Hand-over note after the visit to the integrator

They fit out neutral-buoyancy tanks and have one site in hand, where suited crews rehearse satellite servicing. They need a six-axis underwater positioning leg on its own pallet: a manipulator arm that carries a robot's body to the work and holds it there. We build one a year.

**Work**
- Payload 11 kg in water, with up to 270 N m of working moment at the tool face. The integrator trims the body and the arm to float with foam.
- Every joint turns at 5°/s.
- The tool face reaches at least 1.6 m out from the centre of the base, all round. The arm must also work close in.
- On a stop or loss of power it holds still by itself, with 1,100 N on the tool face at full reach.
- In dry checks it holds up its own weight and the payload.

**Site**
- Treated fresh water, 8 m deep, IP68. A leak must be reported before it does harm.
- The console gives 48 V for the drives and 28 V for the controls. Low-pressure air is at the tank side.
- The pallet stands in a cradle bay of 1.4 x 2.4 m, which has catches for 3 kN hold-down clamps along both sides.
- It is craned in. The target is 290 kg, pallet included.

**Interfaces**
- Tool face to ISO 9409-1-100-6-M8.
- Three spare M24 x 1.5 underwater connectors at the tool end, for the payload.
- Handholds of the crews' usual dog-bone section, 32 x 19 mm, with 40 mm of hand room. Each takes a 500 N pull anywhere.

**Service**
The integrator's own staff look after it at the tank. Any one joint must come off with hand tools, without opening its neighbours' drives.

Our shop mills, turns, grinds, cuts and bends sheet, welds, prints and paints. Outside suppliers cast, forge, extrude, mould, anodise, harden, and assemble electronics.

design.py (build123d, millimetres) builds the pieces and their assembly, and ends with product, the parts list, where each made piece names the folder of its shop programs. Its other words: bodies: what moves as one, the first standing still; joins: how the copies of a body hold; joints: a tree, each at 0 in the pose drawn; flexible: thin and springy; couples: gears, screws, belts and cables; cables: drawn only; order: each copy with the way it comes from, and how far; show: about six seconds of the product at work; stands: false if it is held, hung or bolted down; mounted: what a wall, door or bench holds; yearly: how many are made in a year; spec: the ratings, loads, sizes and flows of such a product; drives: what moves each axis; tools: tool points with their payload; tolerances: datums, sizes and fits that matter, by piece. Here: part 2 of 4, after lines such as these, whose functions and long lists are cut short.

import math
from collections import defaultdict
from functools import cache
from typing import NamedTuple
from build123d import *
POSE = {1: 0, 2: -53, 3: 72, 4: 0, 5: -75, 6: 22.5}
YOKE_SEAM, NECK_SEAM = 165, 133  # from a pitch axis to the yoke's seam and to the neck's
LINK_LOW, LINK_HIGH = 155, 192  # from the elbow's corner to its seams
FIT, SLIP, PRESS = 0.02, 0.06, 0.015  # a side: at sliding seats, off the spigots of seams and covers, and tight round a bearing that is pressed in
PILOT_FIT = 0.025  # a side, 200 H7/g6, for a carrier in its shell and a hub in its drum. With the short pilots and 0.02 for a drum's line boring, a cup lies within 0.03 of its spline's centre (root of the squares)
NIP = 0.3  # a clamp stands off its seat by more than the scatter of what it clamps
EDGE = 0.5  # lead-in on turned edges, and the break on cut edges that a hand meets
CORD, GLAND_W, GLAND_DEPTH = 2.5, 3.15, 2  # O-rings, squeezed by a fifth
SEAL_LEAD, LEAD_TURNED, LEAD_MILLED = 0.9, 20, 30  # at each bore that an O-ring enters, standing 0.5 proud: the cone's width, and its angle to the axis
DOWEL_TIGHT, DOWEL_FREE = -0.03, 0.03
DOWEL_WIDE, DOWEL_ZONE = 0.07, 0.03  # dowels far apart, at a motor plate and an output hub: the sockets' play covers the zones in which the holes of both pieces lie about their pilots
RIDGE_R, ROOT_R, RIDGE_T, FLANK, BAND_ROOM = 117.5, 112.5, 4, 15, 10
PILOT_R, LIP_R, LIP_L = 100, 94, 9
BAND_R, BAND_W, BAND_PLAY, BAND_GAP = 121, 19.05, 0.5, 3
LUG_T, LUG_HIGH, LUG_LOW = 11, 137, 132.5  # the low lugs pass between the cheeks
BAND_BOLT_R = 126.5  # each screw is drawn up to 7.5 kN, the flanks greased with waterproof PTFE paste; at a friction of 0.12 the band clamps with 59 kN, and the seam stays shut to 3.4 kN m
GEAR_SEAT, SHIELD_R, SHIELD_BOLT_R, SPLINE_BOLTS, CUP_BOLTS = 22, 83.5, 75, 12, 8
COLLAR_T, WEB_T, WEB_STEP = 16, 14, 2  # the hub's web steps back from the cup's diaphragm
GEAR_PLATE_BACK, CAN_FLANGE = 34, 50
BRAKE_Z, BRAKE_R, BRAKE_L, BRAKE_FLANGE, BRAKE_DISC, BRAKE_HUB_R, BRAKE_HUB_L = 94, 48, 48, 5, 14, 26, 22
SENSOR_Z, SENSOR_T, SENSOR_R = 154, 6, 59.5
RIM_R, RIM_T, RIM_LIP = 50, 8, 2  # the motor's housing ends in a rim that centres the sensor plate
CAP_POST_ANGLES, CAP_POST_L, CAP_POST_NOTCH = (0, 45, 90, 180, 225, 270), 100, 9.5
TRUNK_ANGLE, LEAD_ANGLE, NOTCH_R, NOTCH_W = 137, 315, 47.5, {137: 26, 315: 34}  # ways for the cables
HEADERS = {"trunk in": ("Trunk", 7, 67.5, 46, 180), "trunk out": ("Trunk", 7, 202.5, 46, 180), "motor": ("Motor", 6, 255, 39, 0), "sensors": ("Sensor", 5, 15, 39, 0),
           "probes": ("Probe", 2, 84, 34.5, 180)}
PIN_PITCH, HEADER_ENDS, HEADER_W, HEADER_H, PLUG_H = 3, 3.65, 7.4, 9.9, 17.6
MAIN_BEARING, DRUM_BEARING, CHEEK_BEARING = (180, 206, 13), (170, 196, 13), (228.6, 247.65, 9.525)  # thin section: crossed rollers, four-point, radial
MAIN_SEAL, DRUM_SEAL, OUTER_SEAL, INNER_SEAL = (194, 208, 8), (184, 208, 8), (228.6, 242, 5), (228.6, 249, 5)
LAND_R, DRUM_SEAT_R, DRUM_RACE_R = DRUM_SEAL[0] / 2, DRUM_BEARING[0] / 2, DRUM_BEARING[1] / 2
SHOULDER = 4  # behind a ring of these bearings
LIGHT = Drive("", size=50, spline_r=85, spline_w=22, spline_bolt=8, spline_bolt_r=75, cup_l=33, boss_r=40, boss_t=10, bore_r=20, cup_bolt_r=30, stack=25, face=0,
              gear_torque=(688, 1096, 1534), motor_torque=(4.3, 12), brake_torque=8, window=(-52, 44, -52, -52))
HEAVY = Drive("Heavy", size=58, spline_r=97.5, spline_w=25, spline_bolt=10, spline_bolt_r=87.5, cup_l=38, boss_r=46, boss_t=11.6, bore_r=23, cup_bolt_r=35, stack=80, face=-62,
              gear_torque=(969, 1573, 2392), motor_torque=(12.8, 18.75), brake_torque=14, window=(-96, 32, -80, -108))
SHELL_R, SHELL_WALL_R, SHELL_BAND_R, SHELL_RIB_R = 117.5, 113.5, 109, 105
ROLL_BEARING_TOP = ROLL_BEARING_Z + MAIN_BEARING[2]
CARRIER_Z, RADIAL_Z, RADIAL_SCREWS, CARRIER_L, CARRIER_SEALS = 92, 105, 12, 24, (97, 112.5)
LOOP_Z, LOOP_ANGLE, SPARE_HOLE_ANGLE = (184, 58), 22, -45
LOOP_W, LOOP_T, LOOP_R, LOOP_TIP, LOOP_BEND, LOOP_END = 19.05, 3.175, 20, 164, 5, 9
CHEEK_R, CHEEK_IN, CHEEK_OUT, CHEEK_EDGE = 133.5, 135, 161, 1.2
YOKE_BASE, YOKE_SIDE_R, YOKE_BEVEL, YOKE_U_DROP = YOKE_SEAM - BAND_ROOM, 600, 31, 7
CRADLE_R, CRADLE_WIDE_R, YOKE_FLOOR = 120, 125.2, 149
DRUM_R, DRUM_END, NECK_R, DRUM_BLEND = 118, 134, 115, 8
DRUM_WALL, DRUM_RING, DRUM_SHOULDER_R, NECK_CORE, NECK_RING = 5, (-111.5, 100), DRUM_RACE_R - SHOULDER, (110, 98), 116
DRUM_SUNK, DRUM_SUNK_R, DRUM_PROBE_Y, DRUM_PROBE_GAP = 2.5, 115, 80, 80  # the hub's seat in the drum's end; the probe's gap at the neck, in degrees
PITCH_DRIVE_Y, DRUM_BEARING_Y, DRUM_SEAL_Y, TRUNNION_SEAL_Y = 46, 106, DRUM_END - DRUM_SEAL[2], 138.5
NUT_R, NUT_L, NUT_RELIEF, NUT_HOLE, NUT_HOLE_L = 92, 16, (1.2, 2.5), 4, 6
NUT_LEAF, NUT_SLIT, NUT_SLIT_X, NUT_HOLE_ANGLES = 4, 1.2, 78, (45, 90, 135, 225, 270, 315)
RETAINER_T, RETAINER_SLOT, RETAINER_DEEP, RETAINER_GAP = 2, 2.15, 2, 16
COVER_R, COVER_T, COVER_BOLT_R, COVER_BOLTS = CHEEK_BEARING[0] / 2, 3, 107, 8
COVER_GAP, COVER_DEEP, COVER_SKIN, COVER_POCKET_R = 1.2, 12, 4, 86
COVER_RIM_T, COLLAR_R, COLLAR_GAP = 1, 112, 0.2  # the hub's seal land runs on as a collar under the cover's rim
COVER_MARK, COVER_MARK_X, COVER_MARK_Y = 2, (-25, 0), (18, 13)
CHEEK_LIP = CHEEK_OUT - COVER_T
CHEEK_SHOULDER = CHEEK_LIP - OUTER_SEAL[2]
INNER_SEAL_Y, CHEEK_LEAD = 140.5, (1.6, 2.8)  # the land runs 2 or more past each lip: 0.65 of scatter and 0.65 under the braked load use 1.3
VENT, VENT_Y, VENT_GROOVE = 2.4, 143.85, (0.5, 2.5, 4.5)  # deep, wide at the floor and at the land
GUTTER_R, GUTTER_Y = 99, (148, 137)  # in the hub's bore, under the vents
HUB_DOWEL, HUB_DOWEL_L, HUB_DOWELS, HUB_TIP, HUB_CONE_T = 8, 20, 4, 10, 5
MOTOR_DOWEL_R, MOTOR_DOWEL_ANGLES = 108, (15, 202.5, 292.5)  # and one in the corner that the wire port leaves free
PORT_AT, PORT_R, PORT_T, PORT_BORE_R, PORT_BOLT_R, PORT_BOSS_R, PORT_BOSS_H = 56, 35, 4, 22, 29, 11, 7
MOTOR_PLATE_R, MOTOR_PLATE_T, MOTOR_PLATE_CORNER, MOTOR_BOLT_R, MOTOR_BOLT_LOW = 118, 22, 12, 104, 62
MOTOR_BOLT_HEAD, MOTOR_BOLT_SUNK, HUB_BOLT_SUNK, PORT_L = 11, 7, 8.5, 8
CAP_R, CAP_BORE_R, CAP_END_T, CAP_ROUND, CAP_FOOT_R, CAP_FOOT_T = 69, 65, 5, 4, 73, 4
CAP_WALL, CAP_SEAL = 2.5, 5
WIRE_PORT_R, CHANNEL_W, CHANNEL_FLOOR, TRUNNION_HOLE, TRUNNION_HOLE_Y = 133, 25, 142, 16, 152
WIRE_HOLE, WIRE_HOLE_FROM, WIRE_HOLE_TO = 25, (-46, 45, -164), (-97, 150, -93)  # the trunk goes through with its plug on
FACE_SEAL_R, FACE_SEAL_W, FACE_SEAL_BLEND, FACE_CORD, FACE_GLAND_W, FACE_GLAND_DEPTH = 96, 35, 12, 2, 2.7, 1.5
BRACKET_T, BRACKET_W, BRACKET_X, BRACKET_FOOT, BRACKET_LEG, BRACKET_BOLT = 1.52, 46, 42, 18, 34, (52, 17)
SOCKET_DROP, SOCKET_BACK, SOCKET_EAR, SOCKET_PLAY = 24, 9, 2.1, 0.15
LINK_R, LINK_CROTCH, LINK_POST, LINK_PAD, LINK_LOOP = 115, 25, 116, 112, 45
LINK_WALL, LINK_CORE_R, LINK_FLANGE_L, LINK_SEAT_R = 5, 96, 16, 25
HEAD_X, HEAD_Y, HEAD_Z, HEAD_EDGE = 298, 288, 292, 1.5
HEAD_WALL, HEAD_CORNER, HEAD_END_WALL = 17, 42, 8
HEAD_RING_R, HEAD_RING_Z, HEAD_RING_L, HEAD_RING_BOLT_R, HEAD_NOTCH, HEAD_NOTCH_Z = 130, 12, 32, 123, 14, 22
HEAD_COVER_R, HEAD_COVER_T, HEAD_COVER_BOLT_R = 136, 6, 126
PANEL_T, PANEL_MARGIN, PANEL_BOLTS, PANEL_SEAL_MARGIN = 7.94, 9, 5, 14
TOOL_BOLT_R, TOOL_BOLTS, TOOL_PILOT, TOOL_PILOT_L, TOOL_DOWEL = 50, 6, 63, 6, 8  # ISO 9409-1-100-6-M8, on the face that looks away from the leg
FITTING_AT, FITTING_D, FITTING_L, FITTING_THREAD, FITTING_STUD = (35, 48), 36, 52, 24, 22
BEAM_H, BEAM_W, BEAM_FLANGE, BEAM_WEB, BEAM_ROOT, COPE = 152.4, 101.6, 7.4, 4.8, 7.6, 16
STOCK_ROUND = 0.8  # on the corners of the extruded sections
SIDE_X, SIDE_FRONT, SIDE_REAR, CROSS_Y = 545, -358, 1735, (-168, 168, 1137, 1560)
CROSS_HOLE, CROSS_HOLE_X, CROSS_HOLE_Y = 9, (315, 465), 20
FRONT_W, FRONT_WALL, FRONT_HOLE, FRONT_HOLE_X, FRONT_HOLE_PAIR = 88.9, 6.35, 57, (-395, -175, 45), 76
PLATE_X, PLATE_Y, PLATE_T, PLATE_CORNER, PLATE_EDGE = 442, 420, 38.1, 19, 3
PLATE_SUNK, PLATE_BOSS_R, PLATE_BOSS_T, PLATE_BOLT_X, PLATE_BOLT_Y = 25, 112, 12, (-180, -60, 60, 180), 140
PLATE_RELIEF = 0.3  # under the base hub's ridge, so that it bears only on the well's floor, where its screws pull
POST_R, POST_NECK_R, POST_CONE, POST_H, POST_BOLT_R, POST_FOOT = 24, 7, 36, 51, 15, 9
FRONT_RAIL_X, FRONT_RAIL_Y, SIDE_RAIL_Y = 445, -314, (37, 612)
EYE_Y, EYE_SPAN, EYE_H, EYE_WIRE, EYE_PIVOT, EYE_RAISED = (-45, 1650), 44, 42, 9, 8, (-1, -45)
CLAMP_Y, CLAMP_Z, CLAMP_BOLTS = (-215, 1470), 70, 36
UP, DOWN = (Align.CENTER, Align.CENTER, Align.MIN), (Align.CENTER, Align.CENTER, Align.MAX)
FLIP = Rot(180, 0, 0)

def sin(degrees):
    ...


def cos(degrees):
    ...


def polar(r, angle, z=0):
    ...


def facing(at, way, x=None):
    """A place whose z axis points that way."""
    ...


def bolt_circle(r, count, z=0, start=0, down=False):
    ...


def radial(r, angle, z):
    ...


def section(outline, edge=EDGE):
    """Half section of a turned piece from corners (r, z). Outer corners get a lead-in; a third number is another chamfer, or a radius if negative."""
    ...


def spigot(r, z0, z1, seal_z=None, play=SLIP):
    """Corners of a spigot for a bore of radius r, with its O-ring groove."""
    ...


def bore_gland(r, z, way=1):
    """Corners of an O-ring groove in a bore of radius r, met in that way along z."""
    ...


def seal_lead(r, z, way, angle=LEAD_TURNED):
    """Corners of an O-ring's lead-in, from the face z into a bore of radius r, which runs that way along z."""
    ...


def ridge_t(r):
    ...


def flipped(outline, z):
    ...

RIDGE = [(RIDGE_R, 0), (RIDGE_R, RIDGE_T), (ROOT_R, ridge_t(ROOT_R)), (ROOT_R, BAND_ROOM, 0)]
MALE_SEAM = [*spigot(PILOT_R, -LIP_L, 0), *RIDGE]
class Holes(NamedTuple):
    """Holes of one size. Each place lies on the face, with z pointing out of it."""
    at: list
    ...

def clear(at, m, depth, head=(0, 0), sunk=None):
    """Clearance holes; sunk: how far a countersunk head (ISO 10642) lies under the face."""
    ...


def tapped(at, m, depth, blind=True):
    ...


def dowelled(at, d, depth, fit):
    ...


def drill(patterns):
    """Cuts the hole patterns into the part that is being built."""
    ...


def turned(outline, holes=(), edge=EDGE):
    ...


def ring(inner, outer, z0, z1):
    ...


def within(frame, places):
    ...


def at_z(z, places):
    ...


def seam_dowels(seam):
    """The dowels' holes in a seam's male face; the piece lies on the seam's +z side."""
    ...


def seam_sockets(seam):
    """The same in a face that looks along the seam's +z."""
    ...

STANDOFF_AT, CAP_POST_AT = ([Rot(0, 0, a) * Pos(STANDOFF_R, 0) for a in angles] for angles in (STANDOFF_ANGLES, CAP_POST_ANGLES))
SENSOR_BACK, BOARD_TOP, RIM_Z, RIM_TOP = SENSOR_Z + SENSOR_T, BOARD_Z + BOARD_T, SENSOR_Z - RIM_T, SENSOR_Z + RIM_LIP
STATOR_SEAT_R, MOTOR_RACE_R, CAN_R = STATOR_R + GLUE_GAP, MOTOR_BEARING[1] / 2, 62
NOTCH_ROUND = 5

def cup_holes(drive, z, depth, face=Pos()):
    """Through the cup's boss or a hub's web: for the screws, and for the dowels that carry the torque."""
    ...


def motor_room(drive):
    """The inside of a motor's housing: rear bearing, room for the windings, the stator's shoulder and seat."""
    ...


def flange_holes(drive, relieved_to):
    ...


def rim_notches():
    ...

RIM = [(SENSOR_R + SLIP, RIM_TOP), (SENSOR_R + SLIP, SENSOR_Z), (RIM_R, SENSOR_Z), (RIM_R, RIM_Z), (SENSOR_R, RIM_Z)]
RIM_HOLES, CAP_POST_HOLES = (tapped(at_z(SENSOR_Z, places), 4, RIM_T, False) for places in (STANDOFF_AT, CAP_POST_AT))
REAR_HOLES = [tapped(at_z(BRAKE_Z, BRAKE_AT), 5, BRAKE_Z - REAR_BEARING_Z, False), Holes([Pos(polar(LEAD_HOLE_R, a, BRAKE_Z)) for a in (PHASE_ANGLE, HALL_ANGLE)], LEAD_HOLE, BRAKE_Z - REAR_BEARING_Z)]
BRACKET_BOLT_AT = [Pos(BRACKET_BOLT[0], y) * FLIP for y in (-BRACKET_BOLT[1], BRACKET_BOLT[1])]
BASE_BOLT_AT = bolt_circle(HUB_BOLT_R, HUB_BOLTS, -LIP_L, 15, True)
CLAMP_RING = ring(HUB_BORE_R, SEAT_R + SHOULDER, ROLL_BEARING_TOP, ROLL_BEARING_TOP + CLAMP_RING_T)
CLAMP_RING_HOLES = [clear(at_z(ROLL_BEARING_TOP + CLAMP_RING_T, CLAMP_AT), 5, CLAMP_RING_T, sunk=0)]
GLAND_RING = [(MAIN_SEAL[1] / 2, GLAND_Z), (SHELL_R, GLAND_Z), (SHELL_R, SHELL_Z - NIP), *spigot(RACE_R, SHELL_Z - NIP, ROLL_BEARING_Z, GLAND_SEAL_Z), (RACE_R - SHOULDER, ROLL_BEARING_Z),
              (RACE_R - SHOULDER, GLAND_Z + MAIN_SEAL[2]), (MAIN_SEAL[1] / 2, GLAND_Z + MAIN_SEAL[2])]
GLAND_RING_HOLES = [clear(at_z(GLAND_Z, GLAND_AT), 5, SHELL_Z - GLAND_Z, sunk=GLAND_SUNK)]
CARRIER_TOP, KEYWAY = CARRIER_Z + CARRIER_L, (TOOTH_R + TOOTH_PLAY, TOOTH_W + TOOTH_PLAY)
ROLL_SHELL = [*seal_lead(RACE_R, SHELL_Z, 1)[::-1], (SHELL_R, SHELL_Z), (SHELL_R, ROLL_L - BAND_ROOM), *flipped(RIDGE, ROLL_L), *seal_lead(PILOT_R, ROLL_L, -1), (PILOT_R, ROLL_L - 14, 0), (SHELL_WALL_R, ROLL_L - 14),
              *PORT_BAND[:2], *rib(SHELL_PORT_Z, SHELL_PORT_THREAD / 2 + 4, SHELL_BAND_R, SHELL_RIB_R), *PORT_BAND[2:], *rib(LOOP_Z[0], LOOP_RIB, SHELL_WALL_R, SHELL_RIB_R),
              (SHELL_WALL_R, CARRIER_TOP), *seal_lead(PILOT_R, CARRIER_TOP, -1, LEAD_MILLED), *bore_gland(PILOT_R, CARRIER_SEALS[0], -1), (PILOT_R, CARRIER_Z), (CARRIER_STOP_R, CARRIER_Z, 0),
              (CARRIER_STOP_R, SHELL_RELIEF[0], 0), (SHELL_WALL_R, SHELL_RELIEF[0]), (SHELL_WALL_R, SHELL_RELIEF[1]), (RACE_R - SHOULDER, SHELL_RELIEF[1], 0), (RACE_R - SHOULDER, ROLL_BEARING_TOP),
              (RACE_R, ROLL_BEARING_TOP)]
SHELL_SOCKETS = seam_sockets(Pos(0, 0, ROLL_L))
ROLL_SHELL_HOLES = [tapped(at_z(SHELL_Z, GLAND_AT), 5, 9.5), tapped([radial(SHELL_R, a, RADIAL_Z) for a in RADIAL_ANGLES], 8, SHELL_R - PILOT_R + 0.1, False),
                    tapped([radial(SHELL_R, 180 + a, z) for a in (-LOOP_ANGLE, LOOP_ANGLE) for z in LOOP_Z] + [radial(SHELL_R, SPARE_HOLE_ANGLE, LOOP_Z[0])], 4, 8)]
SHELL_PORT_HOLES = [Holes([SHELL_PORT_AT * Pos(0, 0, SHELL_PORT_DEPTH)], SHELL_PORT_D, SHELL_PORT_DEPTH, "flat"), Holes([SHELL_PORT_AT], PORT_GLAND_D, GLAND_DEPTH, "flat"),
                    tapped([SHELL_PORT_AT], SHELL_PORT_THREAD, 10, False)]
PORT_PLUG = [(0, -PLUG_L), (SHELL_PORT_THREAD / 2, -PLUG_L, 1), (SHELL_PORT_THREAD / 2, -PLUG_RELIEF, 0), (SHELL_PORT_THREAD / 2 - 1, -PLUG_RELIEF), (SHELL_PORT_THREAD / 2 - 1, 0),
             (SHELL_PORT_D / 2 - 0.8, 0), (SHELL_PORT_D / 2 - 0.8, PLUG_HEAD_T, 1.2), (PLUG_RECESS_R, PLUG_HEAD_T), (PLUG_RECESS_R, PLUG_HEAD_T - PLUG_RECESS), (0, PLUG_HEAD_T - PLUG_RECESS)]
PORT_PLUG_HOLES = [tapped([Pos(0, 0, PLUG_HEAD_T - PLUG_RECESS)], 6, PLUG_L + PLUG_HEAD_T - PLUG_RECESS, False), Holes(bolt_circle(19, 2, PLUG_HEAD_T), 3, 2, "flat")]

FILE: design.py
def make_roll_shell():
    with BuildPart() as shell:
        revolve(section(ROLL_SHELL), Axis.Z)
        with Locations((0, 0, ROLL_BEARING_TOP)):  # the keyway for the carrier's tooth runs out through the bearing's shoulder
            Box(*KEYWAY, CARRIER_Z - ROLL_BEARING_TOP, align=(Align.MIN, Align.CENTER, Align.MIN), mode=Mode.SUBTRACT)
        drill([*ROLL_SHELL_HOLES, SHELL_SOCKETS, *SHELL_PORT_HOLES])
    return shell.part


def make_gland_ring():
    return turned(GLAND_RING, GLAND_RING_HOLES)


def make_clamp_ring():
    return turned(CLAMP_RING, CLAMP_RING_HOLES)


def make_port_plug():
    return turned(PORT_PLUG, PORT_PLUG_HOLES)


def loop_foot(off=0):
    """Where the strap turns from its leg into its foot, so far from its inner face: distance from the tube's axis, and length of the foot to its screw."""
    tube, bow = SHELL_R + off, LOOP_R + off
    return (tube - bow * sin(LOOP_ANGLE)) / cos(LOOP_ANGLE), (tube * sin(LOOP_ANGLE) - bow) / cos(LOOP_ANGLE)


def make_cable_loop():
    """A strap round the umbilical, drawn about the tube's axis; its feet lie on the tube."""
    knee, centre = loop_foot()[0], LOOP_TIP - LOOP_T - LOOP_R
    toe = polar(SHELL_R, LOOP_ANGLE) + polar(LOOP_END, LOOP_ANGLE + 90)
    heel = (loop_foot(LOOP_T)[0], LOOP_R + LOOP_T)
    with BuildPart() as loop:
        with BuildSketch():
            with BuildLine():
                FilletPolyline(toe, (knee, LOOP_R), (centre, LOOP_R), radius=LOOP_BEND + LOOP_T)
                FilletPolyline(toe + polar(LOOP_T, LOOP_ANGLE), heel, (centre, LOOP_R + LOOP_T), radius=LOOP_BEND)
                Line(toe, toe + polar(LOOP_T, LOOP_ANGLE))
                for r in (LOOP_R, LOOP_R + LOOP_T):
                    CenterArc((centre, 0), r, 0, 90)
                mirror(about=Plane.XZ)
            make_face()
        extrude(amount=LOOP_W / 2, both=True)
        drill(LOOP_HOLES)
    return loop.part


LOOP_BOLT_AT = [radial(SHELL_R + LOOP_T, a, 0) for a in (-LOOP_ANGLE, LOOP_ANGLE)]
LOOP_HOLES = [clear(LOOP_BOLT_AT, 4, LOOP_T)]

# ================================================================ the bracket of a seam's socket; it hangs under the face z = 0
TRUNK_WAYS = HEADERS["trunk in"][1]
SOCKET_L = PIN_PITCH * TRUNK_WAYS + HEADER_ENDS
SOCKET_AT = facing((BRACKET_X + BRACKET_T, 0, -SOCKET_DROP), (1, 0, 0), (0, 0, -1))
TAG_AT = BRACKET_BOLT_AT[0] * Rot(0, 0, 90)
SOCKET_WINDOW = (HEADER_W + 2 * SOCKET_PLAY, SOCKET_L + 2 * SOCKET_EAR + 2 * SOCKET_PLAY)


def make_socket_bracket():
    with BuildPart() as bracket:
        with BuildSketch(Plane.XZ) as angle:
            with Locations((BRACKET_X, 0)):
                Rectangle(BRACKET_FOOT, BRACKET_T, align=(Align.MIN, Align.MAX))
                Rectangle(BRACKET_T, BRACKET_LEG, align=(Align.MIN, Align.MAX))
            fillet(angle.vertices().sort_by_distance((BRACKET_X + BRACKET_T, -BRACKET_T))[0], BRACKET_T)
            fillet(angle.vertices().sort_by_distance((BRACKET_X, 0))[0], 2 * BRACKET_T)
        extrude(amount=BRACKET_W / 2, both=True)
        with BuildSketch(Plane(SOCKET_AT)):
            Rectangle(*SOCKET_WINDOW)
        extrude(amount=-BRACKET_T, mode=Mode.SUBTRACT)
        drill([clear(at_z(-BRACKET_T, BRACKET_BOLT_AT), 4, BRACKET_T)])
    return bracket.part


# ================================================================ band clamp: four segments, drawn together by four screws
BAND = [(ROOT_R + BAND_PLAY, -BAND_W / 2), (LUG_HIGH + 5, -BAND_W / 2), (LUG_HIGH + 5, BAND_W / 2), (ROOT_R + BAND_PLAY, BAND_W / 2), (ROOT_R + BAND_PLAY, ridge_t(ROOT_R + BAND_PLAY)),
        (RIDGE_R + BAND_PLAY, ridge_t(RIDGE_R + BAND_PLAY)), (RIDGE_R + BAND_PLAY, -ridge_t(RIDGE_R + BAND_PLAY)), (ROOT_R + BAND_PLAY, -ridge_t(ROOT_R + BAND_PLAY))]
BAND_BOLT_AT = [facing((BAND_BOLT_R, BAND_GAP / 2 + LUG_T, 0), (0, 1, 0)), facing((BAND_GAP / 2 + LUG_T, BAND_BOLT_R, 0), (1, 0, 0))]
BAND_SPLIT_AT = [at * Pos(0, 0, -LUG_T) * FLIP for at in BAND_BOLT_AT]
BAND_HOLES = {"plain": [clear(BAND_SPLIT_AT, 6, LUG_T)], "tapped": [tapped(BAND_SPLIT_AT, 6, LUG_T, False)]}


def band_outline():
    with BuildSketch(mode=Mode.PRIVATE) as outline:
        Circle(BAND_R)
        Rectangle(2 * LUG_HIGH, BAND_GAP + 2 * LUG_T)
        Rectangle(BAND_GAP + 2 * LUG_T, 2 * LUG_LOW)
        Circle(ROOT_R + BAND_PLAY, mode=Mode.SUBTRACT)
        with Locations((BAND_GAP / 2, BAND_GAP / 2)):
            Rectangle(LUG_HIGH, LUG_HIGH, align=(Align.MIN, Align.MIN), mode=Mode.INTERSECT)
        fillet([v for v in outline.vertices() if abs(Vector(v).length - BAND_R) < 0.01], 1.2)
        fillet([v for v in outline.vertices() if max(v.X, v.Y) > LUG_LOW - 0.01 and min(v.X, v.Y) > LUG_T], 0.8)
    return outline.sketch


def band_segment(kind):
    with BuildPart() as segment:
        extrude(band_outline(), BAND_W / 2, both=True)
        revolve(section(BAND, 0), Axis.Z, mode=Mode.INTERSECT)
        drill(BAND_HOLES[kind])
    return segment.part


def make_band_segment():
    return band_segment("plain")


def make_tapped_band_segment():
    return band_segment("tapped")


# ================================================================ pitch module; y is its axis, z the yoke's
# A four-point bearing on the trunnion, held both ways, takes all thrust into the motor's cheek. The plain cheek is only a hoop: its bearing is radial and floats on the hub.
PITCH_DRIVE_AT = Pos(0, PITCH_DRIVE_Y, 0) * Rot(-90, 0, 0)
YOKE_SEAM_AT, YOKE_BRACKET_AT = Pos(0, 0, -YOKE_SEAM), Pos(0, 0, -YOKE_FLOOR) * Rot(0, 0, -90)
PLATE_IN, PLATE_OUT = CHEEK_OUT - PITCH_DRIVE_Y, CHEEK_OUT + MOTOR_PLATE_T - PITCH_DRIVE_Y  # the motor plate's faces, along the drive
MOTOR_BOLT_XY = [*[polar(MOTOR_BOLT_R, -a) for a in range(0, 181, 45)], *[Vector(x * MOTOR_BOLT_R, MOTOR_BOLT_LOW) for x in (-1, 1)],
                 *[Vector(x * MOTOR_BOLT_R * cos(45), MOTOR_BOLT_R) for x in (-1, 0, 1)]]
MOTOR_BOLT_AT = [Pos(at) for at in MOTOR_BOLT_XY]
MOTOR_DOWEL_AT = [Pos(polar(WIRE_PORT_R, 180 - TRUNK_ANGLE, PLATE_IN)), *[Pos(polar(MOTOR_DOWEL_R, angle, PLATE_IN)) for angle in MOTOR_DOWEL_ANGLES]]
WIRE_HOLE_WAY = Vector(WIRE_HOLE_TO) - Vector(WIRE_HOLE_FROM)
YOKE_HOLES = [tapped(within(PITCH_DRIVE_AT, at_z(PLATE_IN, MOTOR_BOLT_AT)), 6, 11.5), dowelled(within(PITCH_DRIVE_AT, MOTOR_DOWEL_AT), HUB_DOWEL, HUB_DOWEL_L / 2, DOWEL_TIGHT),
              seam_dowels(YOKE_SEAM_AT), tapped(within(YOKE_BRACKET_AT, BRACKET_BOLT_AT), 4, 10)]
YOKE_WIRE_HOLE = Holes([facing(WIRE_HOLE_FROM, -WIRE_HOLE_WAY)], WIRE_HOLE, WIRE_HOLE_WAY.length, blind=True)
YOKE_FOOT = [(0, BAND_ROOM), (0, -LIP_L), *MALE_SEAM]
# The cheeks' bores and the cradle between them, as (r, y); bearing and seals go into the plain cheek from inside. The trunnion's O-ring lies in the bore, beyond the cable's channel.
CHEEK_RACE_R, INNER_SEAL_R = CHEEK_BEARING[1] / 2 - PRESS, INNER_SEAL[1] / 2
YOKE_BORES = [(0, -CHEEK_OUT), (COVER_R + COVER_GAP, -CHEEK_OUT), (COVER_R + COVER_GAP, -CHEEK_LIP), (OUTER_SEAL[1] / 2, -CHEEK_LIP), (OUTER_SEAL[1] / 2, -CHEEK_SHOULDER),
              (CHEEK_RACE_R, -CHEEK_SHOULDER), (CHEEK_RACE_R, -INNER_SEAL_Y), (INNER_SEAL_R, -INNER_SEAL_Y), (INNER_SEAL_R, INNER_SEAL_R - CRADLE_WIDE_R - CHEEK_IN), (CRADLE_WIDE_R, -CHEEK_IN),
              (CRADLE_WIDE_R, 0), (CRADLE_R, 0), (CRADLE_R, CHEEK_IN), (LAND_R, CHEEK_IN), *bore_gland(LAND_R, TRUNNION_SEAL_Y), (LAND_R, CHEEK_OUT - 1), (LAND_R + 1, CHEEK_OUT), (0, CHEEK_OUT)]


def yoke_side():
    """A cheek's outline: round above the axis, drawn in towards the base."""
    foot = CHEEK_R - YOKE_SIDE_R + math.sqrt(YOKE_SIDE_R**2 - YOKE_BASE**2)
    with BuildSketch(mode=Mode.PRIVATE) as side:
        with BuildLine():
            CenterArc((0, 0), CHEEK_R, 0, 180)
            RadiusArc((CHEEK_R, 0), (foot, -YOKE_BASE), YOKE_SIDE_R)
            Line((foot, -YOKE_BASE), (-foot, -YOKE_BASE))
            RadiusArc((-foot, -YOKE_BASE), (-CHEEK_R, 0), YOKE_SIDE_R)
        make_face()
    return side.sketch


def keyhole(r, wide, blend=0):
    """Round the trunnion and out to the wire port, in the drive's plane."""
    with BuildSketch(mode=Mode.PRIVATE) as shape:
        Circle(r)
        with Locations(Rot(0, 0, TRUNK_ANGLE) * Pos(WIRE_PORT_R / 2, 0)):
            SlotCenterToCenter(WIRE_PORT_R, wide)
        if blend:
            fillet([v for v in shape.vertices() if abs(Vector(v).length - r) < 0.01 and Vector(v).get_angle(polar(1, TRUNK_ANGLE)) < 20], blend)
    return shape.sketch


def face_gland():
    half = FACE_GLAND_W / 2
    return keyhole(FACE_SEAL_R + half, FACE_SEAL_W + 2 * half, FACE_SEAL_BLEND - half) - keyhole(FACE_SEAL_R - half, FACE_SEAL_W - 2 * half, FACE_SEAL_BLEND + half)

def make_yoke():
    face = PITCH_DRIVE_AT * Pos(0, 0, PLATE_IN)
    with BuildPart() as yoke:
        extrude(Plane.XZ * yoke_side(), CHEEK_OUT, both=True)
        chamfer([e for e in yoke.edges().filter_by(GeomType.CIRCLE)], CHEEK_EDGE)
        with BuildSketch(Plane.YZ):  # the neck swings in the U; the lower edges are bevelled
            with Locations((0, -YOKE_U_DROP)):
                Circle(CHEEK_IN)
                Rectangle(2 * CHEEK_IN, 2 * CHEEK_R, align=(Align.CENTER, Align.MIN))
            with Locations((-CHEEK_OUT, -YOKE_BASE), (CHEEK_OUT, -YOKE_BASE)):
                RegularPolygon(YOKE_BEVEL, 4)
        extrude(amount=CHEEK_R + 1, both=True, mode=Mode.SUBTRACT)
        chamfer(yoke.edges().filter_by(GeomType.LINE, reverse=True).filter_by_position(Axis.Y, -CHEEK_IN - 0.1, CHEEK_IN + 0.1), EDGE)
        revolve(Rot(-90, 0, 0) * section(YOKE_BORES, 0), Axis.Y, mode=Mode.SUBTRACT)
        revolve(YOKE_SEAM_AT * section(YOKE_FOOT), Axis.Z)
        with Locations((0, 0, -YOKE_FLOOR)):
            Cylinder(LIP_R, YOKE_SEAM + LIP_L - YOKE_FLOOR, align=DOWN, mode=Mode.SUBTRACT)
        extrude(face * keyhole(LAND_R - 5, CHANNEL_W), CHANNEL_FLOOR - CHEEK_OUT, dir=(0, 1, 0), mode=Mode.SUBTRACT)
        extrude(face * face_gland(), -FACE_GLAND_DEPTH, dir=(0, 1, 0), mode=Mode.SUBTRACT)
        drill([*YOKE_HOLES, YOKE_WIRE_HOLE])
    return yoke.part


NECK_AT = Pos(0, 0, NECK_SEAM)
HUB_SEAT_Y = DRUM_END - DRUM_SUNK
DRUM_END_AT = facing((0, -HUB_SEAT_Y, 0), (0, -1, 0), (0, 0, 1))  # the hub's seat; x points to the neck
HUB_BOLT_AT = bolt_circle(COVER_BOLT_R, COVER_BOLTS, start=180 / COVER_BOLTS)
HUB_DOWEL_AT = bolt_circle(COVER_BOLT_R, HUB_DOWELS, start=90 / COVER_BOLTS)
COVER_BOLT_AT = bolt_circle(COVER_BOLT_R, COVER_BOLTS)
DRUM_HOLES = [tapped(within(DRUM_END_AT, HUB_BOLT_AT), 5, 13.5), dowelled(within(DRUM_END_AT, HUB_DOWEL_AT), HUB_DOWEL, HUB_DOWEL_L / 2 + 0.4, DOWEL_WIDE), seam_sockets(NECK_AT)]
DRUM_BORE_R, RETAINER_Y = DRUM_RACE_R - PRESS, DRUM_BEARING_Y + DRUM_BEARING[2]
DRUM_SEATS = [[(0, -DRUM_END), (DRUM_SUNK_R, -DRUM_END), (DRUM_SUNK_R, -HUB_SEAT_Y), *seal_lead(PILOT_R, -HUB_SEAT_Y, 1, LEAD_MILLED), (PILOT_R, DRUM_RING[0] + 1), (0, DRUM_RING[0] + 1)],
              [(0, DRUM_END), (DRUM_SEAL[1] / 2 + 1, DRUM_END), (DRUM_SEAL[1] / 2, DRUM_END - 1), (DRUM_SEAL[1] / 2, DRUM_SEAL_Y), (DRUM_BORE_R + EDGE, DRUM_SEAL_Y), (DRUM_BORE_R, DRUM_SEAL_Y - EDGE),
               *ring(DRUM_BORE_R, DRUM_RACE_R + RETAINER_DEEP, RETAINER_Y + RETAINER_SLOT, RETAINER_Y), (DRUM_BORE_R, DRUM_BEARING_Y), (0, DRUM_BEARING_Y)]]
SOCKET = [(0, 0), *seal_lead(PILOT_R, 0, 1, LEAD_MILLED), (PILOT_R, LIP_L + 2), (0, LIP_L + 2)]  # for a seam's spigot
CORE_R = 96  # as cast, where a seat is bored


@cache
def drum_body():
    with BuildPart(mode=Mode.PRIVATE) as body:
        Cylinder(DRUM_R, 2 * DRUM_END, rotation=(90, 0, 0))
        Cylinder(NECK_R, NECK_SEAM - BAND_ROOM, align=UP, rotation=(0, 0, 90))
        fillet(body.edges().filter_by(GeomType.BSPLINE), DRUM_BLEND)
    return body.part


@cache
def drum_room():
    """What the core leaves open: a thin wall between two end rings, and the neck."""
    wall_r = DRUM_R - DRUM_WALL
    with BuildPart(mode=Mode.PRIVATE) as room:
        revolve(Rot(-90, 0, 0) * section([(0, -DRUM_END), (CORE_R, -DRUM_END), (CORE_R, DRUM_RING[0]), (wall_r, DRUM_RING[0], -5), (wall_r, DRUM_RING[1], -5), (DRUM_SHOULDER_R, DRUM_RING[1]),
                                          (DRUM_SHOULDER_R, DRUM_END), (0, DRUM_END)], 0), Axis.Y)
        with BuildSketch():
            Ellipse(*NECK_CORE)
        extrude(amount=NECK_RING)
        Cylinder(CORE_R, NECK_SEAM, align=UP)
    return room.part


def make_drum():
    with BuildPart() as drum:
        add(drum_body())
        revolve(section(flipped([(0, 0), *RIDGE, (0, BAND_ROOM)], NECK_SEAM)), Axis.Z)
        add(drum_room(), mode=Mode.SUBTRACT)
        for seat in DRUM_SEATS:
            revolve(Rot(-90, 0, 0) * section(seat, 0), Axis.Y, mode=Mode.SUBTRACT)
        revolve(section(flipped(SOCKET, NECK_SEAM), 0), Axis.Z, mode=Mode.SUBTRACT)
        drill(DRUM_HOLES)
    return drum.part


def drive_z(y):
    return y - PITCH_DRIVE_Y


CAVITY_R, PLATE_SKIN, PLATE_BLANK_R = 87, 6, 162
NUT_Z, NUT_SEAT, NUT_THREAD = drive_z(DRUM_BEARING_Y) - NUT_L, drive_z(DRUM_BEARING_Y), DRUM_BEARING[0]
NUT_THREAD_END = NUT_SEAT - NUT_RELIEF[1]
TRUNNION_SLOT_AT = radial(CAVITY_R - 2, TRUNK_ANGLE, drive_z(TRUNNION_HOLE_Y))
MOTOR_PLATE_HOLES = [clear(at_z(PLATE_OUT, MOTOR_BOLT_AT), 6, MOTOR_PLATE_T, (MOTOR_BOLT_HEAD, MOTOR_BOLT_SUNK)), dowelled([at * FLIP for at in MOTOR_DOWEL_AT], HUB_DOWEL, HUB_DOWEL_L / 2 + 0.4, DOWEL_WIDE)]


def motor_plate_section(drive):
    """On the trunnion: the nut's thread and its relief, the bearing's seat and shoulder, a cone that leads the seals in, and their land."""
    neck = [(SHIELD_R, CAN_FLANGE + drive.ahead), (CAN_R, CAN_FLANGE + drive.ahead), (CAN_R, NUT_Z)] if drive.ahead else [(SHIELD_R, NUT_Z)]
    relief = [(r, z, 0) for r, z in ring(DRUM_SEAT_R, DRUM_SEAT_R - NUT_RELIEF[0], NUT_THREAD_END, NUT_THREAD_END + GLAND_W)]
    trunnion = [(DRUM_SEAT_R, NUT_Z, 1), *relief, (DRUM_SEAT_R, drive_z(RETAINER_Y)), (DRUM_SEAT_R + SHOULDER, drive_z(RETAINER_Y)), (LAND_R - FIT, drive_z(DRUM_SEAL_Y) - EDGE), (LAND_R - FIT, PLATE_IN)]
    return [*neck, *trunnion, (PLATE_BLANK_R, PLATE_IN), (PLATE_BLANK_R, PLATE_OUT), *spigot(CAP_BORE_R, PLATE_OUT, RIM_TOP, PLATE_OUT + CAP_SEAL), *RIM, (SENSOR_R, PLATE_OUT - PLATE_SKIN, 0),
            (CAVITY_R, PLATE_OUT - PLATE_SKIN), (CAVITY_R, BRAKE_Z), *motor_room(drive)]


def motor_plate_outline():
    with BuildSketch(mode=Mode.PRIVATE) as outline:
        Circle(MOTOR_PLATE_R)
        Rectangle(2 * MOTOR_PLATE_R, MOTOR_PLATE_R, align=(Align.CENTER, Align.MIN))
        fillet([v for v in outline.vertices() if v.Y > 1 and abs(v.X) > 1], MOTOR_PLATE_CORNER)
    return outline.sketch


def motor_plate(drive):
    """Flange, trunnion and motor housing of a pitch module in one. The trunk leaves by a slot that passes its plug."""
    with BuildPart() as plate:
        revolve(section(motor_plate_section(drive)), Axis.Z)
        with BuildPart(mode=Mode.INTERSECT) as flange:
            extrude(Pos(0, 0, PLATE_IN) * motor_plate_outline(), MOTOR_PLATE_T)
            chamfer(flange.faces().filter_by(Axis.Z).edges(), EDGE)
            Cylinder(FACE_SEAL_R, 2 * RIM_TOP)
        extrude(Pos(0, 0, RIM_Z) * rim_notches(), RIM_T, mode=Mode.SUBTRACT)
        with BuildSketch(Plane(TRUNNION_SLOT_AT)):
            SlotOverall(CHANNEL_W, TRUNNION_HOLE, rotation=90)
        extrude(amount=LAND_R - CAVITY_R + 3, mode=Mode.SUBTRACT)
        drill([*flange_holes(drive, BRAKE_Z), *REAR_HOLES, RIM_HOLES, CAP_POST_HOLES, *MOTOR_PLATE_HOLES])
        chamfer(plate.edges().filter_by_position(Axis.Z, PLATE_OUT - 0.01, PLATE_OUT + 0.01).filter_by(GeomType.CIRCLE).filter_by(lambda e: abs(2 * e.radius - MOTOR_BOLT_HEAD) < 0.01), EDGE)
    return plate.part


def make_motor_plate():
    return motor_plate(LIGHT)


def make_heavy_motor_plate():
    return motor_plate(HEAVY)


BEARING_NUT = ring(DRUM_SEAT_R, NUT_R, NUT_Z, NUT_SEAT)
NUT_LOCK_AT, NUT_PIN_AT = ([Pos(polar((DRUM_SEAT_R + NUT_R) / 2, a, NUT_Z)) * FLIP for a in angles] for angles in ((0, 180), NUT_HOLE_ANGLES))
BEARING_NUT_HOLES = [Holes(NUT_PIN_AT, NUT_HOLE, NUT_HOLE_L, "flat"), tapped(NUT_LOCK_AT, 3, 13), clear(NUT_LOCK_AT, 3, NUT_LEAF)]


def make_bearing_nut():
    """A clamping locknut. A tube spanner with six pins draws it up to 150 N m from the cover's side; a screw across each slit then pinches the thread between leaf and body."""
    with BuildPart() as nut:
        revolve(section(BEARING_NUT, 0.3), Axis.Z)
        with Locations(*bolt_circle(NUT_SLIT_X, 2, NUT_Z + NUT_LEAF)):
            Box(NUT_R, 2 * NUT_R, NUT_SLIT, align=(Align.MIN, Align.CENTER, Align.MIN), mode=Mode.SUBTRACT)
        drill(BEARING_NUT_HOLES)
    return nut.part


# The cap's foot stands on the motor plate. Its screws draw it down by six posts that stand in that plate's rim.
CAP_FLOOR, CAP_BAND = SENSOR_Z + CAP_POST_L + NIP, RIM_TOP + 2
CAP_TOP = CAP_FLOOR + CAP_END_T
MOTOR_CAP = [*seal_lead(CAP_BORE_R, PLATE_OUT, 1)[::-1], (CAP_FOOT_R, PLATE_OUT), (CAP_FOOT_R, PLATE_OUT + CAP_FOOT_T), (CAP_R, PLATE_OUT + CAP_FOOT_T), (CAP_R, CAP_TOP, -CAP_ROUND), (0, CAP_TOP), (0, CAP_FLOOR),
             (CAP_BORE_R, CAP_FLOOR), (CAP_BORE_R, CAP_FLOOR - 2, 0), (CAP_R - CAP_WALL, CAP_FLOOR - 2), (CAP_R - CAP_WALL, CAP_BAND), (CAP_BORE_R, CAP_BAND, 0)]
MOTOR_CAP_HOLES = [clear(at_z(CAP_TOP, CAP_POST_AT), 4, CAP_END_T, sunk=0)]


def make_motor_cap():
    return turned(MOTOR_CAP, MOTOR_CAP_HOLES)


HUB_FACE, HUB_FLANGE, HUB_PILOT_END = drive_z(-CHEEK_LIP), drive_z(-HUB_SEAT_Y), drive_z(-HUB_SEAT_Y) + 10
HUB_RIM, HUB_COLLAR = CHEEK_LIP - HUB_SEAT_Y, HUB_FACE - (COVER_T - COVER_RIM_T - COLLAR_GAP)
HUB_END_AT = PITCH_DRIVE_AT.inverse() * DRUM_END_AT
HUB_RIM_HOLES = [clear(within(HUB_END_AT, at_z(HUB_RIM, HUB_BOLT_AT)), 5, HUB_RIM, (9.5, HUB_BOLT_SUNK)), tapped(within(HUB_END_AT, at_z(HUB_RIM, COVER_BOLT_AT)), 4, 10),
                 dowelled([HUB_END_AT * at * FLIP for at in HUB_DOWEL_AT], HUB_DOWEL, HUB_DOWEL_L / 2, DOWEL_TIGHT)]


# Two drillings open the room of the cheek's bearing to the air inside, and let what seeps in run to the probe in the hub's gutter. The seals' lips pass over their groove.
HUB_VENTS = Holes([radial(COVER_R, a, drive_z(-VENT_Y)) for a in (-60, 120)], VENT, COVER_R - LAND_R + 0.5)


def hub_section(drive):
    tip, back, land, vent = drive.boss_r + HUB_TIP, drive.web_face - WEB_T, COVER_R - FIT, drive_z(-VENT_Y)
    slope, (deep, floor, mouth) = (PILOT_R - tip) / (back - HUB_PILOT_END), VENT_GROOVE
    gutter = ring(LAND_R, GUTTER_R, drive_z(-GUTTER_Y[1]), drive_z(-GUTTER_Y[0]))
    collar = [(COLLAR_R, HUB_FACE), (COLLAR_R, HUB_COLLAR, 0.3), (land, HUB_COLLAR, 0.3)]
    rim = [(land, vent - mouth / 2), (land - deep, vent - floor / 2), (land - deep, vent + floor / 2), (land, vent + mouth / 2), (land, HUB_FLANGE - CHEEK_LEAD[1]), (land - CHEEK_LEAD[0], HUB_FLANGE)]
    return [*seal_lead(LAND_R, HUB_FACE, 1)[::-1], *collar, *rim, *spigot(PILOT_R, HUB_FLANGE, HUB_PILOT_END, play=PILOT_FIT), (tip, back), (tip, drive.web_face - WEB_STEP),
            (drive.boss_r, drive.web_face - WEB_STEP), (drive.boss_r, drive.web_face), (drive.bore_r, drive.web_face, 1), (drive.bore_r, back), (tip - HUB_CONE_T, back), (LAND_R, back - (LAND_R - tip + HUB_CONE_T) / slope), *gutter]


def hub_window(drive):
    return Holes([radial(LAND_R, -90, drive_z(drive.window[0]))], drive.window[1], 50, "flat")


def output_hub(drive):
    """Passes through the plain cheek's bearing, is screwed and dowelled to the drum's end, and reaches in to the gear's cup"""
    return turned(hub_section(drive), [*HUB_RIM_HOLES, *cup_holes(drive, drive.web_face, WEB_T), hub_window(drive), HUB_VENTS])


def make_output_hub():
    return output_hub(LIGHT)


def make_heavy_output_hub():
    return output_hub(HEAVY)


COVER = [(0, 0), (COVER_R - FIT, 0, 0.3), (COVER_R - FIT, -COVER_RIM_T, 0.2), (COLLAR_R - COLLAR_GAP, -COVER_RIM_T), (COLLAR_R - COLLAR_GAP, -COVER_T), *spigot(LAND_R, -COVER_T, -COVER_DEEP), (0, -COVER_DEEP)]
PORT_BOLT_AT = bolt_circle(PORT_BOLT_R, 3, start=60)
COVER_HOLES = [clear(COVER_BOLT_AT, 4, COVER_T, sunk=0), tapped(within(Pos(PORT_AT, 0), PORT_BOLT_AT), 3, 6),
               Holes([Pos(x, side * y) for x, y in zip(COVER_MARK_X, COVER_MARK_Y) for side in (-1, 1)], COVER_MARK, COVER_SKIN / 2, "flat")]
COVER_PORT = Holes([Pos(PORT_AT, 0)], 2 * PORT_BORE_R, COVER_DEEP, "flat", sealed=True)
PORT_CAP = [(0, -PORT_L), *spigot(PORT_BORE_R, -PORT_L, 0), (PORT_R, 0), (PORT_R, PORT_T, 1.2), (PORT_BOSS_R, PORT_T), (PORT_BOSS_R, PORT_BOSS_H, 1.2), (0, PORT_BOSS_H)]
PORT_CAP_HOLES = [clear(at_z(PORT_T, PORT_BOLT_AT), 3, PORT_T), tapped([Pos(0, 0, PORT_BOSS_H)], 6, PORT_BOSS_H + PORT_L, False)]


def cover_pocket():
    with BuildSketch(mode=Mode.PRIVATE) as pocket:
        Circle(COVER_POCKET_R)
        with Locations((PORT_AT, 0)):
            Circle(PORT_R, mode=Mode.SUBTRACT)
        fillet([v for v in pocket.vertices() if abs(v.Y) > 1], 8.5)
    return pocket.sketch


def make_pitch_cover():
    """Turns with the drum; its port lies on the neck's side."""
    with BuildPart() as cover:
        revolve(section(COVER), Axis.Z)
        extrude(Pos(0, 0, -COVER_DEEP) * cover_pocket(), COVER_DEEP - COVER_SKIN, mode=Mode.SUBTRACT)
        drill([*COVER_HOLES, COVER_PORT])
    return cover.part


def make_port_cap():
    return turned(PORT_CAP, PORT_CAP_HOLES)


# ================================================================ elbow; the origin is its corner, one leg along -z, the other along +x
LINK_LOW_AT, LINK_HIGH_AT = Pos(0, 0, -LINK_LOW), Pos(LINK_HIGH, 0, 0) * Rot(0, 90, 0)
POST_BOLT_AT = [Pos(x, 0) for x in (-POST_BOLT_R, POST_BOLT_R)]
LINK_POST_AT = [facing((x, side * LINK_PAD, z), (0, side, 0), (1, 0, 1)) for side in (-1, 1) for x, z in ((0, -LINK_POST), (LINK_POST, 0))]
LINK_LOOP_AT = facing((LINK_LOOP, 0, (LINK_R + 0.19 - SHELL_R) / cos(LOOP_ANGLE)), (1, 0, 0), (0, 0, 1))
LINK_LOOP_FEET = [LINK_LOOP_AT * at * Pos(0, 0, -LOOP_T) for at in LOOP_BOLT_AT]
LINK_PADS = Holes([at * Pos(0, 0, 4) for at in LINK_POST_AT], 2 * LINK_SEAT_R, 4, "flat")
LINK_HOLES = [tapped([post * at for post in LINK_POST_AT for at in POST_BOLT_AT], 5, 8.5), tapped([at * Pos(0, 0, 0.3) for at in LINK_LOOP_FEET], 4, 8.3),
              seam_dowels(LINK_LOW_AT), seam_sockets(LINK_HIGH_AT)]
LINK_FAN = (0, 10, 20, 29, 37, 45, 53, 61, 70, 80, 90)


@cache
def elbow(r, short):
    """A tube of radius r with a ball on its outer corner and a blended crease, lofted through sections that fan round the crotch. It ends short of both seams."""
    reach = LINK_R + LINK_CROTCH
    crotch, sections = Vector(reach, 0, -reach), []
    for angle in LINK_FAN:
        lean, out = min(angle, 90 - angle), Vector(-cos(angle), 0, sin(angle))
        crown, to_corner = reach / cos(lean), reach * math.sqrt(2)
        outer = (reach + r) / cos(lean)
        if outer * sin(lean) > reach:
            outer = to_corner * cos(45 - lean) + math.sqrt(r * r - (to_corner * sin(45 - lean)) ** 2)
        sections.append((crotch + out * crown, out, outer - crown, crown - reach + r))
    low, high = max(LINK_LOW - short, reach + 2), LINK_HIGH - short
    sections = [(Vector(0, 0, -low), Vector(-1, 0, 0), r, r), *sections, *[(Vector(x, 0, 0), Vector(0, 0, 1), r, r) for x in ((reach + high) / 2, high)]]
    wires = []
    for centre, out, outer, inner in sections:
        plane = Plane(centre, x_dir=out, z_dir=out.cross(Vector(0, 1, 0)))
        wires.append(Wire([Edge.make_ellipse(half, r, plane, start, start + 180).to_splines() for half, start in ((outer + 0.001, -90), (inner + 0.001, 90))]))
    return Solid.make_loft(wires)


@cache
def link_room():
    """What the core leaves open, with pads behind the loop and the posts, the latter wider than their seats by more than a wall"""
    with BuildPart(mode=Mode.PRIVATE) as room:
        add(elbow(LINK_R - LINK_WALL, LINK_FLANGE_L))
        with Locations(*[at * Pos(0, 0, -14) for at in LINK_POST_AT]):
            Cone(LINK_SEAT_R + LINK_WALL, LINK_SEAT_R + LINK_WALL + 3.5, 20, align=UP, mode=Mode.SUBTRACT)
        with Locations(*[at * Pos(0, 0, -13) for at in LINK_LOOP_FEET]):
            Cone(6, 12, 12, align=UP, mode=Mode.SUBTRACT)
        with Locations(LINK_LOW_AT * Pos(0, 0, -LIP_L)):
            Cylinder(LIP_R - 3, LIP_L + LINK_FLANGE_L + 1, align=UP)
        with Locations(LINK_HIGH_AT):
            Cylinder(LINK_CORE_R, LINK_FLANGE_L + 1, align=DOWN)
    return room.part


def make_bent_link():
    with BuildPart() as link:
        add(elbow(LINK_R, BAND_ROOM))
        revolve(LINK_LOW_AT * section(YOKE_FOOT), Axis.Z)
        revolve(LINK_HIGH_AT * section(flipped([(0, 0), *RIDGE, (0, BAND_ROOM)], 0)), Axis.X)
        add(link_room(), mode=Mode.SUBTRACT)
        revolve(LINK_HIGH_AT * section(flipped(SOCKET, 0), 0), Axis.X, mode=Mode.SUBTRACT)
        drill([LINK_PADS, *LINK_HOLES])
    return link.part


# ================================================================ head
HEAD_RING = [(LIP_R, -LIP_L), *MALE_SEAM[:-1], (ROOT_R, HEAD_RING_Z), (HEAD_RING_R, HEAD_RING_Z, 1.5), (HEAD_RING_R, HEAD_RING_L), *spigot(PILOT_R, HEAD_RING_L, HEAD_RING_L + LIP_L),
             (LIP_R, HEAD_RING_L + LIP_L)]
HEAD_RING_BOLT_AT = bolt_circle(HEAD_RING_BOLT_R, 8, start=22.5, down=True)
HEAD_RING_HOLES = [clear(at_z(HEAD_NOTCH_Z, HEAD_RING_BOLT_AT), 6, HEAD_RING_L - HEAD_NOTCH_Z), seam_dowels(Rot(0, 0, POSE[6]))]
HEAD_SIDE_AT = [facing((0, side * HEAD_Y / 2, 0), (0, side, 0), (1, 0, 0)) for side in (-1, 1)]
HEAD_COVER_BOLT_AT = bolt_circle(HEAD_COVER_BOLT_R, 8, start=22.5)
HEAD_COVER = [(0, HEAD_COVER_T), (HEAD_COVER_R, HEAD_COVER_T, 1), (HEAD_COVER_R, 0), *spigot(COVER_R, 0, -LIP_L), (COVER_R - 6, -LIP_L), (COVER_R - 6, 0), (0, 0)]
HEAD_COVER_HOLES = [clear(at_z(HEAD_COVER_T, HEAD_COVER_BOLT_AT), 6, HEAD_COVER_T)]
PANEL_AT = facing((-HEAD_X / 2, 0, 0), (-1, 0, 0), (0, -1, 0))  # x along the head's -y, y along its z
PANEL_STEPS = [k / (PANEL_BOLTS - 1) - 0.5 for k in range(PANEL_BOLTS)]
PANEL_BOLT_AT = [Pos(u * (HEAD_Y - 2 * PANEL_MARGIN), v * (HEAD_Z - 2 * PANEL_MARGIN)) for u in PANEL_STEPS for v in PANEL_STEPS if max(abs(u), abs(v)) == 0.5]
FITTINGS_AT = [Pos(u * FITTING_AT[0], v * FITTING_AT[1], PANEL_T) for v in (-1, 1) for u in (1, -1)]
PANEL_HOLES = [clear(at_z(PANEL_T, PANEL_BOLT_AT), 5, PANEL_T), tapped(FITTINGS_AT, FITTING_THREAD, PANEL_T, False)]
HEAD_HOLES = [tapped([side * at for side in HEAD_SIDE_AT for at in HEAD_COVER_BOLT_AT], 6, 11.5), tapped(within(PANEL_AT, PANEL_BOLT_AT), 5, 9.5),
              tapped(at_z(-HEAD_Z / 2, HEAD_RING_BOLT_AT), 6, 11.5)]
TOOL_AT = Pos(0, 0, HEAD_Z / 2)
TOOL_PILOT_HOLE = Holes([TOOL_AT], TOOL_PILOT, TOOL_PILOT_L, "flat", sink=TOOL_PILOT + 2 * EDGE)
TOOL_HOLES = [tapped(within(TOOL_AT, bolt_circle(TOOL_BOLT_R, TOOL_BOLTS, start=180 / TOOL_BOLTS)), 8, 10), dowelled([TOOL_AT * Pos(TOOL_BOLT_R, 0)], TOOL_DOWEL, TOOL_DOWEL, 0)]
HEAD_BORES = [Holes(HEAD_SIDE_AT, 2 * COVER_R, HEAD_Y / 2, "flat", sealed=True), Holes([Pos(0, 0, -HEAD_Z / 2) * FLIP], 2 * PILOT_R, HEAD_Z / 2, "flat", sealed=True)]


def head_opening(margin):
    with BuildSketch(mode=Mode.PRIVATE) as opening:
        RectangleRounded(HEAD_Y - 2 * margin, HEAD_Z - 2 * margin, HEAD_CORNER + HEAD_WALL - margin)
    return opening.sketch


def make_head():
    with BuildPart() as head:
        Box(HEAD_X, HEAD_Y, HEAD_Z)
        chamfer(head.faces().filter_by(Axis.Y).edges(), HEAD_EDGE)
        chamfer(head.edges().filter_by(Axis.Y), EDGE)
        extrude(PANEL_AT * head_opening(HEAD_WALL), HEAD_END_WALL - HEAD_X, mode=Mode.SUBTRACT)
        gland = head_opening(PANEL_SEAL_MARGIN - FACE_GLAND_W / 2) - head_opening(PANEL_SEAL_MARGIN + FACE_GLAND_W / 2)
        extrude(PANEL_AT * gland, FACE_GLAND_DEPTH, dir=(1, 0, 0), mode=Mode.SUBTRACT)
        drill([*HEAD_BORES, *HEAD_HOLES, TOOL_PILOT_HOLE, *TOOL_HOLES])
    return head.part


def head_notches():
    """Room for the screws' heads, clear of the ridge."""
    with BuildSketch(mode=Mode.PRIVATE) as notches:
        with PolarLocations(RIDGE_R + 0.2, 8, 22.5):
            RectangleRounded(24, HEAD_NOTCH, NOTCH_ROUND, align=(Align.MIN, Align.CENTER))
    return notches.sketch


def make_head_ring():
    with BuildPart() as adapter:
        revolve(section(HEAD_RING), Axis.Z)
        with BuildSketch(Plane.XY.offset(HEAD_RING_Z)):
            add(head_notches())
        extrude(amount=HEAD_NOTCH_Z - HEAD_RING_Z, mode=Mode.SUBTRACT)
        drill(HEAD_RING_HOLES)
    return adapter.part


def make_head_cover():
    return turned(HEAD_COVER, HEAD_COVER_HOLES)


def panel_outline():
    with BuildSketch(mode=Mode.PRIVATE) as outline:
        RectangleRounded(HEAD_Y, HEAD_Z, 3)
    return outline.sketch


def make_connector_plate():
    with BuildPart() as plate:
        extrude(panel_outline(), PANEL_T)
        chamfer(plate.edges().group_by(Axis.Z)[-1], HEAD_EDGE)
        chamfer(plate.edges().group_by(Axis.Z)[0], EDGE)
        drill(PANEL_HOLES)
    return plate.part


# ================================================================ pallet and handrails
CROSS_HALF, COPE_X = SIDE_X - BEAM_WEB / 2, SIDE_X - BEAM_W / 2
EYE_LEG_AT = [Pos(x, 0) for x in (-EYE_SPAN / 2, EYE_SPAN / 2)]

CLAMP_BOLT_AT = [facing((BEAM_WEB / 2, 0, CLAMP_Z + z), (1, 0, 0)) for z in (-CLAMP_BOLTS / 2, CLAMP_BOLTS / 2)]
SIDE_BEAM_HOLES = [tapped([Pos(0, y, BEAM_H) * at for y in SIDE_RAIL_Y for at in POST_BOLT_AT], 5, BEAM_FLANGE, False),
                   clear([Pos(0, y, BEAM_H) * at for y in EYE_Y for at in EYE_LEG_AT], 10, BEAM_FLANGE), clear([Pos(0, y, 0) * at for y in CLAMP_Y for at in CLAMP_BOLT_AT], 6, BEAM_WEB)]
PLATE_BOLT_OFF = CROSS_Y[1] - PLATE_BOLT_Y
CROSS_BEAM_HOLES = [clear([Pos(x, -PLATE_BOLT_OFF, BEAM_H) for x in PLATE_BOLT_X], 10, BEAM_FLANGE), Holes([Pos(x, -PLATE_BOLT_OFF, 0) * FLIP for x in PLATE_BOLT_X], 18, BEAM_FLANGE),
                    Holes([Pos(x, CROSS_HOLE_Y, BEAM_H) for x in CROSS_HOLE_X], CROSS_HOLE, BEAM_FLANGE)]
FRONT_BEAM_HOLES = [tapped([Pos(x, FRONT_RAIL_Y - SIDE_FRONT, BEAM_H) * at for x in (-FRONT_RAIL_X, FRONT_RAIL_X) for at in POST_BOLT_AT], 5, FRONT_WALL, False),
                    Holes([facing((x + dx, 0, BEAM_H / 2), (0, -1, 0)) for x in FRONT_HOLE_X for dx in (-FRONT_HOLE_PAIR / 2, FRONT_HOLE_PAIR / 2)], FRONT_HOLE, FRONT_WALL, "flat",
                          sink=FRONT_HOLE + 2 * EDGE)]


def beam_section():
    with BuildSketch(mode=Mode.PRIVATE) as beam:
        Rectangle(BEAM_W, BEAM_H)
        with Locations((-BEAM_WEB / 2 - BEAM_W / 2, 0), (BEAM_WEB / 2 + BEAM_W / 2, 0)):
            RectangleRounded(BEAM_W, BEAM_H - 2 * BEAM_FLANGE, BEAM_ROOT, mode=Mode.SUBTRACT)
        fillet([v for v in beam.vertices() if abs(v.X) > BEAM_W / 2 - 0.01], STOCK_ROUND)
    return Pos(0, BEAM_H / 2) * beam.sketch


def cope():
    """Cuts both ends of a cross member back, so that its web reaches the side beams' webs."""
    with Locations(*[(side * (COPE_X + BEAM_W / 2), 0, z) for side in (-1, 1) for z in (0, BEAM_H)]):
        Box(BEAM_W, 2 * BEAM_W, 2 * COPE, mode=Mode.SUBTRACT)


def make_side_beam():
    with BuildPart() as beam:
        extrude(Plane.XZ.offset(-SIDE_REAR) * beam_section(), SIDE_REAR - SIDE_FRONT)
        drill(SIDE_BEAM_HOLES)
    return beam.part


def make_cross_beam():
    with BuildPart() as beam:
        extrude(Plane.YZ * beam_section(), CROSS_HALF, both=True)
        cope()
        drill(CROSS_BEAM_HOLES)
    return beam.part


def channel_section():
    with BuildSketch(mode=Mode.PRIVATE) as channel:
        Rectangle(FRONT_W, BEAM_H, align=(Align.MIN, Align.MIN))
        with Locations((FRONT_WALL, FRONT_WALL)):
            Rectangle(FRONT_W, BEAM_H - 2 * FRONT_WALL, align=(Align.MIN, Align.MIN), mode=Mode.SUBTRACT)
        fillet([v for v in channel.vertices() if abs(v.X - FRONT_WALL) > 0.01], STOCK_ROUND)
    return channel.sketch


def make_front_beam():
    with BuildPart() as beam:
        extrude(Plane.YZ * channel_section(), CROSS_HALF, both=True)
        cope()
        drill(FRONT_BEAM_HOLES)
    return beam.part


PLATE_BOLT_AT = [Pos(x, y, -PLATE_T) * FLIP for y in (-PLATE_BOLT_Y, PLATE_BOLT_Y) for x in PLATE_BOLT_X]
PLATE_FLOOR, PLATE_STEP, PLATE_DRAIN_AT = PLATE_SUNK + LIP_L, PLATE_SUNK + PLATE_RELIEF, Pos(0, 0, -PLATE_T - PLATE_BOSS_T) * FLIP
BASE_PLATE_HOLES = [tapped(PLATE_BOLT_AT, 10, 20), clear(at_z(LIP_L - PLATE_T - PLATE_BOSS_T, BASE_BOLT_AT), 10, PLATE_T + PLATE_BOSS_T - PLATE_FLOOR), seam_sockets(Pos(0, 0, -PLATE_STEP)),
                    tapped([PLATE_DRAIN_AT], 6, PLATE_T + PLATE_BOSS_T - PLATE_FLOOR, False)]
PLATE_WELL = [(0, 0), (SHELL_R + 2.5, 0), (SHELL_R + 2.5, -PLATE_STEP), *seal_lead(PILOT_R, -PLATE_STEP, -1, LEAD_MILLED), (PILOT_R, -PLATE_FLOOR), (0, -PLATE_FLOOR)]


def make_base_plate():
    """The first roll module stands in a well, and is screwed on from below. The well is the leg's sump, and has a drain screw"""
    with BuildPart() as plate:
        with BuildSketch():
            RectangleRounded(PLATE_X, PLATE_Y, PLATE_CORNER)
        extrude(amount=-PLATE_T)
        fillet(plate.edges().group_by(Axis.Z)[-1], PLATE_EDGE)
        with Locations((0, 0, -PLATE_T)):
            Cylinder(PLATE_BOSS_R, PLATE_BOSS_T, align=DOWN)
        revolve(section(PLATE_WELL, 0), Axis.Z, mode=Mode.SUBTRACT)
        drill(BASE_PLATE_HOLES)
    return plate.part
